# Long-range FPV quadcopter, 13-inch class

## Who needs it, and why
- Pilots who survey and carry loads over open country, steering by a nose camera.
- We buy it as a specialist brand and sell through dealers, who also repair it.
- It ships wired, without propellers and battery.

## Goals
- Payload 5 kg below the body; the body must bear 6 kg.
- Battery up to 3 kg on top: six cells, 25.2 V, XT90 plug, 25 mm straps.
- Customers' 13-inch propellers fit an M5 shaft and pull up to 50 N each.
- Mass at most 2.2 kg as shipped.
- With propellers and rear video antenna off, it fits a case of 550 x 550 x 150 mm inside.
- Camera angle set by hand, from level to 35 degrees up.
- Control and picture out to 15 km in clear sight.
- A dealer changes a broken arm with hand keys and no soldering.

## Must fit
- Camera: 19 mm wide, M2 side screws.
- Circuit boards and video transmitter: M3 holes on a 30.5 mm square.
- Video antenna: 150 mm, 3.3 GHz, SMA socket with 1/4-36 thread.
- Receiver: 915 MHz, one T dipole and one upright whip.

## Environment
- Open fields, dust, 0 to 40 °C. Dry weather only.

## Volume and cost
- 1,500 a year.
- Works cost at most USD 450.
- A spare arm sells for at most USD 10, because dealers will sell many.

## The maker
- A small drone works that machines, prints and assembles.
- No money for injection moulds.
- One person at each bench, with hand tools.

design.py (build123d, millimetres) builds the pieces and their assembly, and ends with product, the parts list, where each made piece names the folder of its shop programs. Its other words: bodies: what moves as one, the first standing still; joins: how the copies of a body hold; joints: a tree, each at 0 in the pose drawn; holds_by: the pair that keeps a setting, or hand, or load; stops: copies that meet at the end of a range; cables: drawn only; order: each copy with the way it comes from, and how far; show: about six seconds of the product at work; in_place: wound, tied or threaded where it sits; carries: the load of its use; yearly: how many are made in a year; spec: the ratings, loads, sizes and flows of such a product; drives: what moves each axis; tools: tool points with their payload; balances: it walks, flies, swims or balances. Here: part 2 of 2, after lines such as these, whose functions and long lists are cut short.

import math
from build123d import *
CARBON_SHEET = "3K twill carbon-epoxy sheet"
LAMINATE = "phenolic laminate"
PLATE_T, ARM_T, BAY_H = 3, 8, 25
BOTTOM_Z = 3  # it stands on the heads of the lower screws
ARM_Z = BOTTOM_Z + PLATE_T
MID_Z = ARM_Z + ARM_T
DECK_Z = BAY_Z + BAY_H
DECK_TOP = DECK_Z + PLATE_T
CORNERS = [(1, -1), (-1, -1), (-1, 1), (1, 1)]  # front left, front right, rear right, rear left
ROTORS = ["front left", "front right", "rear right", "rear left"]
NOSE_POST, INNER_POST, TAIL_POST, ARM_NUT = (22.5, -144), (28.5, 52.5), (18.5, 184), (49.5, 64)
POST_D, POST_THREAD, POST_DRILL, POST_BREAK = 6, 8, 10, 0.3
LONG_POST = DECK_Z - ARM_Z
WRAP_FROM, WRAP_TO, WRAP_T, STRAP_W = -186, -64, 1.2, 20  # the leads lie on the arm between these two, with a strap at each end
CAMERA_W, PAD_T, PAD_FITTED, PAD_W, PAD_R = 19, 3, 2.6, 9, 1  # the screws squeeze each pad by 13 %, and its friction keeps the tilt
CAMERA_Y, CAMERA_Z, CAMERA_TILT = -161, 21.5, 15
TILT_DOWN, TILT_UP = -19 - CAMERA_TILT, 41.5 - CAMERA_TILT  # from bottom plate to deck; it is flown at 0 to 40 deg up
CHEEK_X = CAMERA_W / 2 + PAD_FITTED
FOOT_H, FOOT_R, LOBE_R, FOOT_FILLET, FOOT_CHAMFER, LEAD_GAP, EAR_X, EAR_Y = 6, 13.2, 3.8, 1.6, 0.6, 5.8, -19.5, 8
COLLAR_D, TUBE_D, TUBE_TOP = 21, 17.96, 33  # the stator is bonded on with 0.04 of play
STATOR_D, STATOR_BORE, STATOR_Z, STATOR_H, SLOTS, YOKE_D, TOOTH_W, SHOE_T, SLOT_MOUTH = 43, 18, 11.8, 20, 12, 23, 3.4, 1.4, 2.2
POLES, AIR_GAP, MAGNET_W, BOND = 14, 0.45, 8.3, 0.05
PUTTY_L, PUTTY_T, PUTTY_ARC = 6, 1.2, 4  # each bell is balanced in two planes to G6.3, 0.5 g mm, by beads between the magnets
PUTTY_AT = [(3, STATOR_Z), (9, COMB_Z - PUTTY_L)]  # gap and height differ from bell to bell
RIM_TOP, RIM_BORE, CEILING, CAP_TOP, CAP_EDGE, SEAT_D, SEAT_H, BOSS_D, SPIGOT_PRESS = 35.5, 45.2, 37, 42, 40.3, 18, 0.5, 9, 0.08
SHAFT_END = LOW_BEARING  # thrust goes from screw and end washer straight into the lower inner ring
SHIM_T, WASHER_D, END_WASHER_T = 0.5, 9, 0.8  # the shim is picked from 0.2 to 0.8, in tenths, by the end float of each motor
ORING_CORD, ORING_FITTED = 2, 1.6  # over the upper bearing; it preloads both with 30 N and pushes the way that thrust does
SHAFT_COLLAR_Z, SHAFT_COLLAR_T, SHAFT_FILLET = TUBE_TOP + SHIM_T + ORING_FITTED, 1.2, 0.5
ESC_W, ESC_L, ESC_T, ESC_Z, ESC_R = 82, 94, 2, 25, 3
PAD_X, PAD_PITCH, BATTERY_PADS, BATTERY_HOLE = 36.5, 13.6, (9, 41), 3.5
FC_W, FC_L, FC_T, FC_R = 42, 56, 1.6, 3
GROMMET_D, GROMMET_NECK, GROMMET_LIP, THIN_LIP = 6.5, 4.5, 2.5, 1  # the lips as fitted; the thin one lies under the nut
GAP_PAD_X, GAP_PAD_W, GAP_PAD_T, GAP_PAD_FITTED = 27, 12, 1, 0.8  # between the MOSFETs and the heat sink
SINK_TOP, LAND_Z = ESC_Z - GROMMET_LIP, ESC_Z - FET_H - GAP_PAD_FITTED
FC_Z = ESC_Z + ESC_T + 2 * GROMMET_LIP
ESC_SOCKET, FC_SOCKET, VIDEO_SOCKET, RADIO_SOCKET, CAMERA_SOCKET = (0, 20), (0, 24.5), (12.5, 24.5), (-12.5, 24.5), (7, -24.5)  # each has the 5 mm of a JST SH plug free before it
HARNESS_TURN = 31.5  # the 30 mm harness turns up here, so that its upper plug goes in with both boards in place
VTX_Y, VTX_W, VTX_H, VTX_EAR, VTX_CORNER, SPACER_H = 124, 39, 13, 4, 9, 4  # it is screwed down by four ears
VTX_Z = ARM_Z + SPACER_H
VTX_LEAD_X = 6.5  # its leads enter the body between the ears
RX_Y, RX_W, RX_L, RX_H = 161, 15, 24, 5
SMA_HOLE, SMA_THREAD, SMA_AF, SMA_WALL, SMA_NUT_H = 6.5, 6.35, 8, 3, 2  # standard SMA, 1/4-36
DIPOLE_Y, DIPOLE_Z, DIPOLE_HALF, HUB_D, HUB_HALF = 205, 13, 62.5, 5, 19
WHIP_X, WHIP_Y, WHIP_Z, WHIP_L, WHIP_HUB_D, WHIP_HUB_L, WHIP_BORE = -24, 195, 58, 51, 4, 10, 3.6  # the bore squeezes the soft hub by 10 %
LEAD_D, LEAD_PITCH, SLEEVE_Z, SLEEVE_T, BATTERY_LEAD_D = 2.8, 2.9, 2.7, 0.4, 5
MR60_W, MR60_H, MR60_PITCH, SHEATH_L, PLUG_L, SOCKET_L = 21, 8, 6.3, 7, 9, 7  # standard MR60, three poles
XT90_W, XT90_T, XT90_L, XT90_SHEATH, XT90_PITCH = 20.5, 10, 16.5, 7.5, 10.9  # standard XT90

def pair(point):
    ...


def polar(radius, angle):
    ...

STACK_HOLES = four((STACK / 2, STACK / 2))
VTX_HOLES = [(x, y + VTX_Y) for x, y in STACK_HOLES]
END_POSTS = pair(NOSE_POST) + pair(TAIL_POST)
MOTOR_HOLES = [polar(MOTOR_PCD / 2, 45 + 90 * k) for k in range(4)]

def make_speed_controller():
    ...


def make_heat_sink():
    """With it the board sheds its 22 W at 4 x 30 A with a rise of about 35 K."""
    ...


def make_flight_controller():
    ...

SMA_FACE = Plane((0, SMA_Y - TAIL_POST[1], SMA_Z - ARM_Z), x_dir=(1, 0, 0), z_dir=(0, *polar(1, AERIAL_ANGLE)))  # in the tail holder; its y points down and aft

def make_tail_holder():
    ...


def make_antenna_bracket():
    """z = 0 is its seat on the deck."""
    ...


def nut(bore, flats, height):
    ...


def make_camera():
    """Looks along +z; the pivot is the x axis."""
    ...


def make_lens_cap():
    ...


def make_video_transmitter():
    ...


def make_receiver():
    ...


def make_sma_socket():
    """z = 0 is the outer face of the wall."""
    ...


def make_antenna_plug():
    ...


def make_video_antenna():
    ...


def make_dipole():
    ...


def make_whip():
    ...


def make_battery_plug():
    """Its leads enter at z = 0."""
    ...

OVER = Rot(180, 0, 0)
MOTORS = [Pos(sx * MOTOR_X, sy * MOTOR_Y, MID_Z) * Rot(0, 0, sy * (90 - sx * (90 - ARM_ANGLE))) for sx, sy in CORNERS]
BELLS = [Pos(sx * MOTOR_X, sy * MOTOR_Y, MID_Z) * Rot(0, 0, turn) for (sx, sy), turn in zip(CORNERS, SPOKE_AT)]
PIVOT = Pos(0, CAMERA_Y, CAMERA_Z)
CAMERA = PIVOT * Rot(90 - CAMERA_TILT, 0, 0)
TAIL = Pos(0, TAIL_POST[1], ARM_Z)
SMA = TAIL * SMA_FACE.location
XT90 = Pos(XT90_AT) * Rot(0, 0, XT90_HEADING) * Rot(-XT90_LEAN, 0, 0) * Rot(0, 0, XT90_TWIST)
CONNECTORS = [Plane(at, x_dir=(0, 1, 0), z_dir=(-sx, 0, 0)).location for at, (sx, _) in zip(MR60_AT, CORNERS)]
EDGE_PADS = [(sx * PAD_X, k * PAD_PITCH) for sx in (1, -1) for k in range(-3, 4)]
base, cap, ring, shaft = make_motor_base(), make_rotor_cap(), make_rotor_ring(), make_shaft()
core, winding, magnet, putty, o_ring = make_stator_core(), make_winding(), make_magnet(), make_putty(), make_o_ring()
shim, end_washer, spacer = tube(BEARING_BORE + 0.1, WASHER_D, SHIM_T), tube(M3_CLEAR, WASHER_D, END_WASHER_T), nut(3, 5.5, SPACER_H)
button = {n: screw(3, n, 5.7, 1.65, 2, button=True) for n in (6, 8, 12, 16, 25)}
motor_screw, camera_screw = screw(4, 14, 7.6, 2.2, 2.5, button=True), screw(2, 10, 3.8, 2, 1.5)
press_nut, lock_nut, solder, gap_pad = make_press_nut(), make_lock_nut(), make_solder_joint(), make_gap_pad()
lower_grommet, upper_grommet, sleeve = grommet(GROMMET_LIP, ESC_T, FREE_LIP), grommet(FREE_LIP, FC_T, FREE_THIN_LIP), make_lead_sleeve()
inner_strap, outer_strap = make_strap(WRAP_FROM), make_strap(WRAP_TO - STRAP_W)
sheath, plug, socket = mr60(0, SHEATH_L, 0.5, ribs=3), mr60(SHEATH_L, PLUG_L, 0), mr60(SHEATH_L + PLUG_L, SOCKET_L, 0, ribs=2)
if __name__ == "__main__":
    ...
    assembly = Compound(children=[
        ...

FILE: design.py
        *[place * cap for place in BELLS],  # Rotor cap
        *[place * ring for place in BELLS],  # Rotor ring
        *[place * Rot(0, 0, k * 360 / POLES) * magnet for place in BELLS for k in range(POLES)],  # Magnet
        *[place * Rot(0, 0, (gap + 0.5) * 360 / POLES - PUTTY_ARC / 2) * Pos(0, 0, z) * putty for place in BELLS for gap, z in PUTTY_AT],  # Balancing putty
        *[place * Pos(0, 0, TUBE_TOP) * shim for place in BELLS],  # Shim
        *[place * Pos(0, 0, SHAFT_COLLAR_Z - ORING_FITTED / 2) * o_ring for place in BELLS],  # Preload ring
        *[place * Pos(0, 0, SHAFT_END - END_WASHER_T) * end_washer for place in BELLS],  # End washer
        *[place * Pos(0, 0, SHAFT_END - END_WASHER_T) * OVER * button[6] for place in BELLS],  # Shaft screw
        *[place * Pos(x, y, -ARM_T) * OVER * motor_screw for place in MOTORS for x, y in MOTOR_HOLES],  # Motor screw
        *[place * sleeve for place in MOTORS],  # Lead sleeve
        *[place * inner_strap for place in MOTORS],  # Inner strap
        *[place * outer_strap for place in MOTORS],  # Outer strap
        *[place * sheath for place in CONNECTORS],  # Connector sheath
        *[place * plug for place in CONNECTORS],  # Connector plug
        *[place * socket for place in CONNECTORS],  # Connector socket
        *[Pos(x, y, MID_Z) * OVER * button[25] for x, y in STACK_HOLES],  # Stack screw
        make_heat_sink(),  # Heat sink-1
        *[Pos(x, y, LAND_Z) * gap_pad for x, y in pair((GAP_PAD_X, 0))],  # Thermal pad
        Pos(0, 0, ESC_Z) * make_speed_controller(),  # Speed controller-1
        *[Pos(x, y, ESC_Z + ESC_T) * solder for x, y in EDGE_PADS + pair(BATTERY_PADS)],  # Solder joint
        *[Pos(x, y, ESC_Z) * lower_grommet for x, y in STACK_HOLES],  # Lower grommet
        Pos(0, 0, FC_Z) * make_flight_controller(),  # Flight controller-1
        *[Pos(x, y, FC_Z) * upper_grommet for x, y in STACK_HOLES],  # Upper grommet
        *[Pos(x, y, FC_Z + FC_T + THIN_LIP) * lock_nut for x, y in STACK_HOLES],  # Stack nut
        CAMERA * make_camera(),  # Camera-1
        CAMERA * make_lens_cap(),  # Lens cap-1
        *[PIVOT * Rot(0, 90 * side, 0) * Pos(0, 0, CHEEK_X + PLATE_T) * camera_screw for side in (1, -1)],  # Camera screw
        Pos(0, VTX_Y, VTX_Z) * make_video_transmitter(),  # Video transmitter-1
        *[Pos(x, y, ARM_Z) * spacer for x, y in VTX_HOLES],  # Transmitter spacer
        *[Pos(x, y, BOTTOM_Z) * OVER * button[16] for x, y in VTX_HOLES],  # Transmitter screw
        *[Pos(x, y, VTX_Z + VTX_EAR) * lock_nut for x, y in VTX_HOLES],  # Transmitter nut
        Pos(0, RX_Y, ARM_Z) * make_receiver(),  # Receiver-1
        TAIL * make_tail_holder(),  # Tail holder-1
        SMA * make_sma_socket(),  # SMA socket-1
        SMA * nut(SMA_THREAD, SMA_AF, SMA_NUT_H),  # SMA nut-1
        SMA * make_antenna_plug(),  # Antenna plug-1
        SMA * make_video_antenna(),  # Video antenna-1
        Pos(0, DIPOLE_Y, DIPOLE_Z) * Rot(0, 90, 0) * make_dipole(),  # Dipole antenna-1
        Pos(*END_POSTS[3], DECK_TOP) * make_antenna_bracket(),  # Antenna bracket-1
        Pos(WHIP_X, WHIP_Y, WHIP_Z) * make_whip(),  # Upright antenna-1
        XT90 * make_battery_plug(),  # Battery plug-1
    ])


# ---- Cables

INSULATION = {"black": "black rubber", "red": "#e02a35 plastic", "yellow": "#e8d040 plastic", "green": "#2f9a55 plastic", "white": "white plastic", "coax": "#c9927c plastic"}


def at(place, x, y, z):
    return (place * Pos(x, y, z)).position


def heading(place, x, y, z):
    return at(place, x, y, z) - place.position


def cable(d, colour, *stations):
    """A station is a point on the frame, (point, direction) or (point, direction, body); a bare point takes its direction from its neighbours."""
    given = [s if isinstance(s, tuple) and isinstance(s[0], (tuple, Vector)) else (s,) for s in stations]
    points, through = [Vector(s[0]) for s in given], []
    for k, s in enumerate(given):
        before, after = points[k] - points[max(k - 1, 0)], points[min(k + 1, len(points) - 1)] - points[k]
        way = Vector(s[1]) if len(s) > 1 else sum((v.normalized() for v in (before, after) if v.length), Vector())
        through.append([s[2] if len(s) > 2 else "frame", [round(v, 2) for v in points[k]], [round(v, 3) for v in way.normalized()]])
    return {"d": d, "finish": INSULATION[colour], "through": through}


# The ways from each socket to the pads, the innermost pad first. They pass round the front capacitors and between the rear ones
FRONT_WAYS = [[(4, -83.5, 35.5), (7, -62, 35.5), (22, -47, 36), (25.5, -32, 34.5), (27.5, -20, 32.5)], [(3.5, -76, 33), (10, -58, 32), (23, -47, 32.3), (28.5, -35, 31)], [(5.5, -73, 31), (7, -62, 28), (22, -49, 28.8)]]
PAD_WAYS = [FRONT_WAYS, [[(-x, y, z) for x, y, z in way] for way in FRONT_WAYS],
            [[(-1.5, 75.5, 24.5), (0, 55, 27), (-16, 21, 40), (-25.5, 14.5, 39)], [(0, 62, 29), (-5.5, 45.5, 34), (-13.5, 35.5, 37.5), (-24, 29.6, 34)], [(-6, 69, 24), (-6, 58.5, 24.5), (-18.5, 49.5, 28.5), (-28, 45, 30)]],
            [[(-5, 61, 36.5), (0, 41.5, 39), (14.5, 22.5, 40), (25.5, 14.5, 39)], [(-2, 60.5, 37), (2, 44.5, 39.5), (15, 33, 37), (24, 29.6, 34)], [((0.5, 53, 35), (0, -1, 0)), ((9, 44.5, 35.5), (1, 0, 0)), (25, 44.5, 33)]]]
PAD_HEADINGS = {-1: [(0.4, -0.5), (0.8, -0.3), (0.5, 0)], 1: [(0, -0.9), (-0.2, -0.6), (-0.6, -0.3)]}  # y and z for each step outward; front, rear


def motor_leads(corner):
    """Three phases, from the winding along the arm into the connector, and from its socket to the speed controller.
    The heat-shrink on each lead, from the inner strap to the connector, is not drawn."""
    (sx, sy), motor, connector = CORNERS[corner], MOTORS[corner], CONNECTORS[corner]
    inward, lying, leads = heading(motor, -1, 0, 0), LEAD_D / 2 + 0.2, []
    for k in (-1, 0, 1):  # k counts toward the tail
        across, pole = sx * k * LEAD_PITCH, k * MR60_PITCH
        mouth = at(connector, pole, 0, 1)
        leads.append(cable(LEAD_D, "black", (at(motor, -14.5, across, STATOR_Z - 4), heading(motor, -0.45, 0, -1)), (at(motor, EAR_X - 3.5, across, SLEEVE_Z), inward),
                           (at(motor, EAR_X - 12, across, lying + SLEEVE_T - 0.1), inward), (at(motor, WRAP_TO, across, lying), inward), (at(motor, WRAP_FROM, across, lying), inward),
                           (mouth, heading(connector, 0, 0, 2) + inward + Vector(0, 0, 0.2))))
        socket = at(connector, pole, 0, SHEATH_L + PLUG_L + SOCKET_L)
        rank = 2 - sy * k  # 1 is the pad nearest the middle of the board
        pad = Vector(sx * (PAD_X - 1), sy * rank * PAD_PITCH, ESC_Z + ESC_T + 2)
        leads.append(cable(LEAD_D, "black", (socket, heading(connector, 0, 0, 1)), *PAD_WAYS[corner][rank - 1], (pad, (sx, *PAD_HEADINGS[sy][rank - 1]))))
    return leads


def battery_lead(side, colour, *way):
    pad = (side * BATTERY_PADS[0], BATTERY_PADS[1] + 1, ESC_Z + ESC_T + 2.6)
    return cable(BATTERY_LEAD_D, colour, (pad, (0, 1, 0)), *way, (at(XT90, side * XT90_PITCH / 2, 0, 2.5), heading(XT90, 0, 0, 1)))


def twisted(colours, start, end, body):
    """The camera's three wires, laid up with a 16 mm pitch under the deck."""
    x, z, wires = CAMERA_SOCKET[0], DECK_Z - 2.3, []
    for k, colour in enumerate(colours):
        lay = [(x + a, y, z + b) for y in range(-42, -119, -4) for a, b in [polar(0.75, y * 360 / 16 + k * 120)]]
        wires.append(cable(1.2, colour, (start + Vector(k - 1, 0, 0), (0, -1, 0)), ((x + 1.2 * (k - 1), -34.5, z - 0.8), (0, -1, 0.3)), *lay, (end + Vector(1.3 * (k - 1), 0, 0), heading(CAMERA, 0, 0, 1), body)))
    return wires


def ribbon(colours, *stations):
    """Wires side by side at 1 mm, pin 1 first. They end in keyed JST SH plugs, which lie inside the boards' sockets and are not drawn"""
    middle = cable(0.9, "black", *stations)["through"]
    return [cable(0.9, colour, *[((x + (len(colours) - 1) / 2 - k, y, z), way) for _, (x, y, z), way in middle]) for k, colour in enumerate(colours)]


def socket_mouth(socket, board_top=FC_Z + FC_T):
    return Vector(socket[0], socket[1] + math.copysign(2.5, socket[1]), board_top + 1.5)


def harness_way():
    """Aft from the speed controller, through a half circle, and forward into the flight controller."""
    low, high = socket_mouth(ESC_SOCKET, ESC_Z + ESC_T), socket_mouth(FC_SOCKET)
    r = (high.Z - low.Z) / 2
    turn = [(Vector(low.X, HARNESS_TURN, low.Z + r) + Vector(0, *polar(r, angle - 90)), (0, *polar(1, angle))) for angle in range(0, 181, 45)]
    return [(low, (0, 1, 0)), *turn, (high, (0, -1, 0))]


# Supply rails
#   VBAT 16.8 to 33.6 V from the six-cell pack: XT90 and 10 AWG leads to the speed controller; four bridges, two 100 A MOSFETs a switch, feed the motors through MR60 connectors and 16 AWG leads
#     The board bears 4 x 30 A lasting, its copper 20 K up. Full throttle, 4 x 55 A, warms its copper by 15 K in 5 s, the plug by 30 K and the leads by 45 K
#     Its four processors read the shunts, and after 5 s cut the current back to 120 A
#   12 V 0.6 A and 3.3 V on the speed controller, for its gate drivers and processors
#   VLINK, 1 A at most: VBAT through a 2 A fuse and two contacts a pole of the ten-way harness to the flight controller
#     There it makes 9 V (video transmitter, 1.4 A over two contacts a pole), 5 V (camera, receiver, 0.22 A; diodes join converter and USB) and 3.3 V
# Signals: four throttle lines, current and telemetry in the harness; video from the camera through the overlay chip to the transmitter; the receiver on a serial port
# The motors have no brakes or encoders. There is no stop button and no main fuse, and the pack is not part of the product: disarming or loss of the link stops them, and the XT90 isolates the pack
CABLES = [
    *[lead for corner in range(4) for lead in motor_leads(corner)],
    battery_lead(-1, "red", (-6.5, 61.5, 30.5), (-3, 104, 30.5), (-1.5, 159, 28), (-1, 173, 35)),
    battery_lead(1, "black", (6.5, 65, 28.5), (4.5, 132.5, 29.5), (3, 161, 21), (3, 173.5, 28.5)),
    *ribbon(["red", "red", "black", "black", "yellow", "green", *["white"] * 4], *harness_way()),
    *twisted(["red", "black", "yellow"], socket_mouth(CAMERA_SOCKET), at(CAMERA, 0, 4, -8), "camera"),
    *ribbon(["red", "red", "black", "black", "yellow", "green"], (socket_mouth(VIDEO_SOCKET), (0, 1, 0)), (15, 42, 31.5), (14.5, 69.5, 24), (9.5, 89.5, 18.5), ((VTX_LEAD_X, VTX_Y - VTX_W / 2, VTX_Z + 5), (0, 1, 0))),
    *ribbon(["red", "black", "white", "green"], (socket_mouth(RADIO_SOCKET), (0, 1, 0)), (-12.5, 57, 32), (-10.5, 88.5, 30), (-6.5, 139, 26.5), (-5, 146, 23), ((-3, RX_Y - 8, ARM_Z + RX_H), (0, 0.6, -1))),
    cable(2.5, "coax", ((VTX_LEAD_X, VTX_Y + VTX_W / 2, VTX_Z + 7), (0.8, 0.6, 0.3)), (27, 156, 24), (15, 172.5, 28), (2.5, 185.5, 31), (0, 196, 37), (at(SMA, 0, 0, -SMA_WALL - 8), heading(SMA, 0, 0, 1))),
    cable(1.2, "black", ((3, RX_Y + RX_L / 2, ARM_Z + 3), (0, 1, 0)), ((0, TAIL_POST[1], DIPOLE_Z), (0, 1, 0)), ((0, DIPOLE_Y - HUB_D / 2, DIPOLE_Z), (0, 1, 0))),
    cable(1.2, "black", ((-4, RX_Y + RX_L / 2, ARM_Z + 3), (-0.3, 1, 0.3)), ((-20, 174, 20), (-1, 0, 0.6)), ((-27, 186, 30), (0, 1, 1)), ((WHIP_X, WHIP_Y, WHIP_Z - WHIP_HUB_L), (0, 0, 1))),
]


# ---- Product

def copies(piece, first, last=None):
    return [f"{piece}-{n}" for n in range(first, (last or first) + 1)]


def thread(d, pitch, start, end, male=False):
    return {"male": male, "d": d, "pitch": pitch, "from": list(start), "to": list(end)}


def made(folder, material, finish, **more):
    return {"folder": folder, "material": material, "finish": finish, **more}


def bought(name, finish, material, grams, **more):
    return {"bought": name, "finish": finish, "material": material, "grams": grams, **more}


def black_screw(name):
    return {"bought": name, "finish": "blackened steel"}


def put(names, way, travel):
    return {"put": [names] if isinstance(names, str) else names, "from": list(way), "travel": travel}


def post_threads(length):
    return [thread(3, 0.5, (0, 0, 0), (0, 0, POST_THREAD)), thread(3, 0.5, (0, 0, length), (0, 0, length - POST_THREAD))]


def magnets(n):
    return copies("Magnet", POLES * (n - 1) + 1, POLES * n)


def beads(n):
    return copies("Balancing putty", 2 * n - 1, 2 * n)


def motor_joins(n):
    return [[f"Stator core-{n}", f"Motor base-{n}", "glue"], [f"Rotor cap-{n}", f"Shaft-{n}", "press"], *[[f"Rotor ring-{n}", f"Rotor cap-{n}", how] for how in ("press", "glue")],
            *[[f"Bearing outer ring-{k}", f"Motor base-{n}", "press"] for k in (2 * n - 1, 2 * n)],
            [f"Shaft screw-{n}", f"Shaft-{n}", "glue"], *[[name, f"Motor base-{n}", "glue"] for name in copies("Motor screw", 4 * n - 3, 4 * n)],  # thread lock
            *[[name, f"Rotor ring-{n}", "glue"] for name in magnets(n) + beads(n)], *[[f"{end} strap-{n}", f"Arm-{n}", "glue"] for end in ("Inner", "Outer")]]  # the straps have no glue: hook and loop, drawn tight


def into_bell(n, name, angle):
    """Up through the ring's open end, then outward onto its wall."""
    return {"put": [name], "path": [list(heading(BELLS[n - 1], *polar(-3, angle), 0)), [0, 0, -25]]}


def motor_steps(n):
    return [
        {"group": f"bell {n}", "steps": [
            {"put": [f"Rotor cap-{n}"]}, put(f"Shaft-{n}", DOWN, 35), put(f"Rotor ring-{n}", DOWN, 10),
            *[into_bell(n, name, k * 360 / POLES) for k, name in enumerate(magnets(n))],
            *[into_bell(n, name, (gap + 0.5) * 360 / POLES) for name, (gap, _) in zip(beads(n), PUTTY_AT)],  # on the balancing machine
            put(f"Preload ring-{n}", DOWN, 35), put(f"Shim-{n}", DOWN, 35)]},
        {"group": f"motor {n}", "steps": [  # bell and base are put together upside down, so that the shim stays on the shaft
            {"put": [f"Motor base-{n}"]},
            put([f"Bearing outer ring-{2 * n - 1}", f"Bearing inner ring-{2 * n - 1}"], DOWN, 12), put([f"Bearing outer ring-{2 * n}", f"Bearing inner ring-{2 * n}"], UP, 8),
            put([f"Stator core-{n}", f"Stator winding-{n}"], UP, 28), put(f"@bell {n}", UP, 38), put(f"End washer-{n}", DOWN, 8), put(f"Shaft screw-{n}", DOWN, 12)]},
        put(f"@motor {n}", UP, 20), put(copies("Motor screw", 4 * n - 3, 4 * n), DOWN, 18)]


UP, DOWN, AERIAL = (0, 0, 1), (0, 0, -1), tuple(SMA_FACE.z_dir)
CARBON, STATOR, MR60, CAMERA_UNIT = "#2b2b2d plastic", "wound stator 4320, 12 slots, 480 KV, 79 A peak", "MR60 three-pole connector, 60 A", "FPV camera, 19 mm, 1500 lines, 5 V 0.6 W"
VIDEO_ANTENNA, BULKHEAD = "right-hand circular antenna 3.3 GHz, 150 mm, SMA", "SMA bulkhead socket with nut and pigtail"
SMA_PITCH = 25.4 / 36

product = {
    "name": "Long-range FPV quadcopter, 13 inch",
    "yearly": 1500,
    "pieces": {
        "Bottom plate": made("bottom_plate", LAMINATE, CARBON),
        "Mid plate": made("mid_plate", CARBON_SHEET, CARBON),
        "Deck": made("deck", LAMINATE, CARBON),
        "Arm": made("arm", CARBON_SHEET, CARBON),
        "Camera plate": made("camera_plate", LAMINATE, CARBON),
        "Camera pad": made("camera_pad", "rubber EPDM", "black rubber"),
        "Short post": made("short_post", "aluminium 6061-T6", "#4a4a4d anodised aluminium", threads=post_threads(BAY_H)),
        "Long post": made("long_post", "aluminium 6061-T6", "#4a4a4d anodised aluminium", threads=post_threads(LONG_POST)),
        "Motor base": made("motor_base", "aluminium 7075-T6", "#d8303c anodised aluminium"),
        "Rotor cap": made("rotor_cap", "aluminium 7075-T6", "#66676c anodised aluminium"),
        "Rotor ring": made("rotor_ring", "mild steel S235", "#2e2e31 paint"),
        "Shaft": made("shaft", "stainless steel 420", "stainless steel"),
        "Speed controller": made("speed_controller", "FR4", "black plastic"),
        "Flight controller": made("flight_controller", "FR4", "black plastic"),
        "Heat sink": made("heat_sink", "aluminium 6063-T6", "#1e1e20 anodised aluminium"),
        "Tail holder": made("tail_holder", "PA12", "black plastic"),
        "Antenna bracket": made("antenna_bracket", "PA12", "black plastic"),  # sintered in the same build
        "Stator core": bought(STATOR, "#2f8f5a paint", "electrical steel M270-35A", 98),
        "Stator winding": bought(STATOR, "copper", "copper", 55),
        "Magnet": bought("arc magnet N52SH, 20 x 8.3 x 1.6", "nickel", "neodymium", 2),
        "Balancing putty": bought("two-part epoxy balancing putty", "#2f5fa8 plastic", "resin", 0.03),
        "Bearing outer ring": {"bought": "BEARING 696"},
        "Bearing inner ring": {"bought": "BEARING 696"},
        "Shim": bought("shim washer 6 x 9 x 0.5, from a set of 0.2 to 0.8", "brass", "brass C260", 0.15),
        "Preload ring": {"bought": "ORING 6x2"},
        "End washer": bought("large washer ISO 7093 M3", "stainless steel", "stainless steel 304", 0.35),
        "Shaft screw": black_screw("ISO7380 M3x6"),
        "Motor screw": black_screw("ISO7380 M4x14"),
        "Press nut": {"bought": "CLINCH M3"},  # in laminate it is the broaching kind, with a knurled shank
        "Outer arm screw": black_screw("ISO4762 M3x16"),
        "Inner arm screw": black_screw("ISO4762 M3x20"),
        "Post screw": black_screw("ISO4762 M3x8"),
        "Deck screw": black_screw("ISO7380 M3x8"),
        "Bracket screw": black_screw("ISO7380 M3x12"),
        "Stack screw": black_screw("ISO7380 M3x25"),
        "Stack nut": {"bought": "ISO10511 M3"},
        "Thermal pad": bought("self-adhesive thermal gap pad 12 x 90 x 1, 3 W/mK, 35 Shore 00", "grey rubber", "silicone", 3),
        "Lower grommet": bought("silicone stack grommet M3, 70 Shore A, for a 2 mm board", "grey rubber", "silicone", 0.2),
        "Upper grommet": bought("silicone stack grommet M3, 70 Shore A, for a 1.6 mm board", "grey rubber", "silicone", 0.2),
        "Solder joint": bought("solder SAC305", "chrome", "tin", 0.35),
        "Lead sleeve": bought("heat-shrink sleeve 10 x 15", "black rubber", "rubber", 0.3),
        "Inner strap": bought("reusable hook-and-loop strap 20 x 100", "#333335 plastic", "fabric", 0.9),
        "Outer strap": bought("reusable hook-and-loop strap 20 x 100", "#333335 plastic", "fabric", 0.9),
        "Connector sheath": bought(MR60, "#55565a plastic", "PA6", 1),
        "Connector plug": bought(MR60, "#e9b23a plastic", "PA6", 3.5),
        "Connector socket": bought(MR60, "#e9b23a plastic", "PA6", 3),  # plug and socket pull apart; they are drawn mated, without contacts
        "Battery plug": bought("XT90 battery plug with sheath, 90 A", "#f0bf45 plastic", "PA6", 8),
        "Camera": bought(CAMERA_UNIT, "black plastic", "ABS", 9, threads=[thread(2, 0.4, (s * CAMERA_W / 2, 0, 0), (s * (CAMERA_W / 2 - 5), 0, 0)) for s in (1, -1)]),
        "Lens cap": bought("lens cap 14 mm", "#38383a plastic", "TPE", 0.3),
        "Camera screw": black_screw("ISO4762 M2x10"),
        "Video transmitter": bought("video transmitter 3.3 GHz 2.5 W with heat sink, 9 V 1.4 A", "#1e1e20 paint", "aluminium 6061-T6", 32),
        "Transmitter spacer": bought("tapped nylon hexagon spacer M3 x 4", "black plastic", "PA6", 0.1, threads=[thread(3, 0.5, (0, 0, 0), (0, 0, SPACER_H))]),
        "Transmitter screw": black_screw("ISO7380 M3x16"),
        "Transmitter nut": {"bought": "ISO10511 M3"},
        "Receiver": bought("diversity receiver 915 MHz in heat-shrink, 5 V 0.5 W", "black plastic", "FR4", 3),
        "SMA socket": bought(BULKHEAD, "gold", "brass C360", 3.5, threads=[thread(SMA_THREAD, SMA_PITCH, (0, 0, 8), (0, 0, -SMA_WALL), male=True)]),
        "SMA nut": bought("SMA nut 1/4-36", "gold", "brass C360", 0.4, threads=[thread(SMA_THREAD, SMA_PITCH, (0, 0, 0), (0, 0, SMA_NUT_H))]),
        "Antenna plug": bought(VIDEO_ANTENNA, "gold", "brass C360", 3, threads=[thread(SMA_THREAD, SMA_PITCH, (0, 0, 3.5), (0, 0, 8))]),
        "Video antenna": bought(VIDEO_ANTENNA, "black plastic", "ABS", 9),
        "Dipole antenna": bought("T dipole antenna 915 MHz", "black plastic", "TPE", 3),
        "Upright antenna": bought("whip antenna 915 MHz", "black plastic", "TPE", 2),
    },
    "bodies": {
        "frame": ["Bottom plate-1"],
        **{f"{name} rotor": [f"{piece}-{n}" for piece in ("Shaft", "Rotor cap", "Rotor ring", "Shim", "Preload ring", "End washer", "Shaft screw")] + magnets(n) + beads(n) + copies("Bearing inner ring", 2 * n - 1, 2 * n)
           for n, name in enumerate(ROTORS, 1)},
        "camera": ["Camera-1", "Lens cap-1", *copies("Camera screw", 1, 2)],
    },
    "joins": [  # arm, post and deck screws take thread lock too, and the bearings' outer rings retaining compound; neither is listed
        *[join for n in range(1, 5) for join in motor_joins(n)],
        *[[name, "Mid plate-1", "press"] for name in copies("Press nut", 1, 8)],
        *[[name, "Speed controller-1", "solder"] for name in copies("Solder joint", 1, 16)],
        *[[name, "Camera-1", "glue"] for name in copies("Camera screw", 1, 2)],  # thread lock
        *[[name, "Heat sink-1", "glue"] for name in copies("Thermal pad", 1, 2)],
        *[["Tail holder-1", name, "press"] for name in copies("Long post", 3, 4)],
        ["Lens cap-1", "Camera-1", "press"],
        ["Receiver-1", "Bottom plate-1", "glue"],  # double-sided tape
        ["Dipole antenna-1", "Tail holder-1", "snap"],
        ["Upright antenna-1", "Antenna bracket-1", "press"],
    ],
    "joints": [
        *[{"name": name, "type": "hinge", "on": "frame", "moves": f"{name} rotor", "at": list(place.position), "axis": list(UP)} for name, place in zip(ROTORS, MOTORS)],
        {"name": "camera tilt", "type": "hinge", "on": "frame", "moves": "camera", "at": list(PIVOT.position), "axis": [-1, 0, 0], "range": [TILT_DOWN, TILT_UP], "holds_by": ["Camera pad-1", "Camera-1"]},
    ],
    "stops": [{"joint": "camera tilt", "at": TILT_DOWN, "between": ["Camera-1", "Bottom plate-1"]}, {"joint": "camera tilt", "at": TILT_UP, "between": ["Lens cap-1", "Deck-1"]}],
    # 480 KV x 25.2 V = 12,100 rpm unloaded; at 0.02 N m an ampere, 30 A lasting and 55 A peak
    "drives": [{"joint": name, "by": [f"Stator core-{n}", f"Rotor ring-{n}"], "rated": 0.6, "peak": 1.1, "speed": 72600, "brake": False} for n, name in enumerate(ROTORS, 1)],
    "tools": [{"on": "Bottom plate-1", "at": [0, 0, BOTTOM_Z], "payload_kg": 5}],
    "balances": True,
    "cables": CABLES,
    "order": [
        {"put": ["Bottom plate-1"]},
        *[step for n in range(1, 5) for screw_name, nut_name in (("Post screw", "Long post"), ("Transmitter screw", "Transmitter spacer"))  # one hand holds the screw, the other runs the part on
          for step in (put(f"{screw_name}-{n}", DOWN, 20), put(f"{nut_name}-{n}", UP, 15))],
        put(copies("Inner arm screw", 1, 4), DOWN, 24),  # these are the pilots; a bench nest now holds their heads, and carries each arm's end on a pin in its shaft hole
        *[put(name, UP, 20) for name in copies("Arm", 1, 4)],
        {"group": "mid plate", "steps": [{"put": ["Mid plate-1"]}, put(copies("Press nut", 1, 8), UP, 5), put(copies("Stack screw", 1, 4), DOWN, 28)]},
        put("@mid plate", UP, 15),
        put(copies("Short post", 1, 4), UP, 10),
        put(copies("Outer arm screw", 1, 4), DOWN, 24),
        *[step for n in range(1, 5) for step in motor_steps(n)],
        *[put(f"Lead sleeve-{n}", heading(place, -1, 0, 0), 20) for n, place in enumerate(MOTORS, 1)],
        {"group": "heat sink", "steps": [{"put": ["Heat sink-1"]}, put(copies("Thermal pad", 1, 2), UP, 5)]},
        put("@heat sink", UP, 25),
        {"group": "speed controller", "steps": [{"put": ["Speed controller-1"]}, put(copies("Lower grommet", 1, 4), UP, 8), put(copies("Solder joint", 1, 16), UP, 5)]},
        put("@speed controller", UP, 25),  # with the harness plugged in
        {"group": "flight controller", "steps": [{"put": ["Flight controller-1"]}, put(copies("Upper grommet", 1, 4), UP, 8)]},
        put("@flight controller", UP, 15),
        put(copies("Stack nut", 1, 4), UP, 8),  # a turn and a half past first touch
        put("Video transmitter-1", UP, 20),
        put(copies("Transmitter nut", 1, 4), UP, 12),
        put("Receiver-1", UP, 20),
        {"group": "tail", "steps": [{"put": ["Tail holder-1"]}, {"put": ["SMA socket-1"], "path": [list(SMA_FACE.z_dir * -12), list(SMA_FACE.y_dir * 12)]}, put("SMA nut-1", AERIAL, 10), put("Dipole antenna-1", (0, 1, 0), 10)]},
        put("@tail", UP, 40),
        {"group": "camera", "steps": [{"put": ["Camera-1"]}, put("Lens cap-1", heading(CAMERA, 0, 0, 1), 10),
                                      *[put(f"{piece}-{n}", (side, 0, 0), 14) for n, side in ((1, 1), (2, -1)) for piece in ("Camera pad", "Camera plate", "Camera screw")]]},
        put("@camera", UP, 15),
        *[put([f"Connector {part}-{n}" for part in ("sheath", "plug", "socket")], UP, 30) for n in range(1, 5)],
        {"put": copies("Inner strap", 1, 4) + copies("Outer strap", 1, 4), "in_place": "wound"},
        put("Deck-1", UP, 25),
        put(copies("Deck screw", 1, 7), UP, 12),
        {"group": "upright antenna", "steps": [{"put": ["Antenna bracket-1"]}, put("Upright antenna-1", UP, 14)]},
        put("@upright antenna", UP, 10),
        put("Bracket screw-1", UP, 25),
        put(["Antenna plug-1", "Video antenna-1"], AERIAL, 10),
        put("Battery plug-1", UP, 20),
    ],
    "show": [
        {"move": {"camera tilt": -CAMERA_TILT}, "seconds": 0.7},
        {"move": {"camera tilt": 20}, "seconds": 0.8},
        {"move": {name: sx * sy * 360 for name, (sx, sy) in zip(ROTORS, CORNERS)}, "seconds": 1.5},  # diagonal rotors turn the same way
        {"move": {name: sx * sy * 2520 for name, (sx, sy) in zip(ROTORS, CORNERS)}, "seconds": 3, "steady": True},
    ],
    "carries": [{"on": ["Deck-1"], "newtons": 60}, {"on": ["Bottom plate-1"], "newtons": 120}],  # a 3 kg battery and the largest payload, 6 kg, at the 2 g of full thrust
    "spec": {"grams": 2204, "volts": 25.2, "mates": [["Shaft-1", "M5"]],
             "loads": [{"on": f"Shaft-{n}", "newtons": 50, "way": list(UP), "at": list(at(place, 0, 0, CAP_TOP))} for n, place in enumerate(MOTORS, 1)]},  # full thrust
}
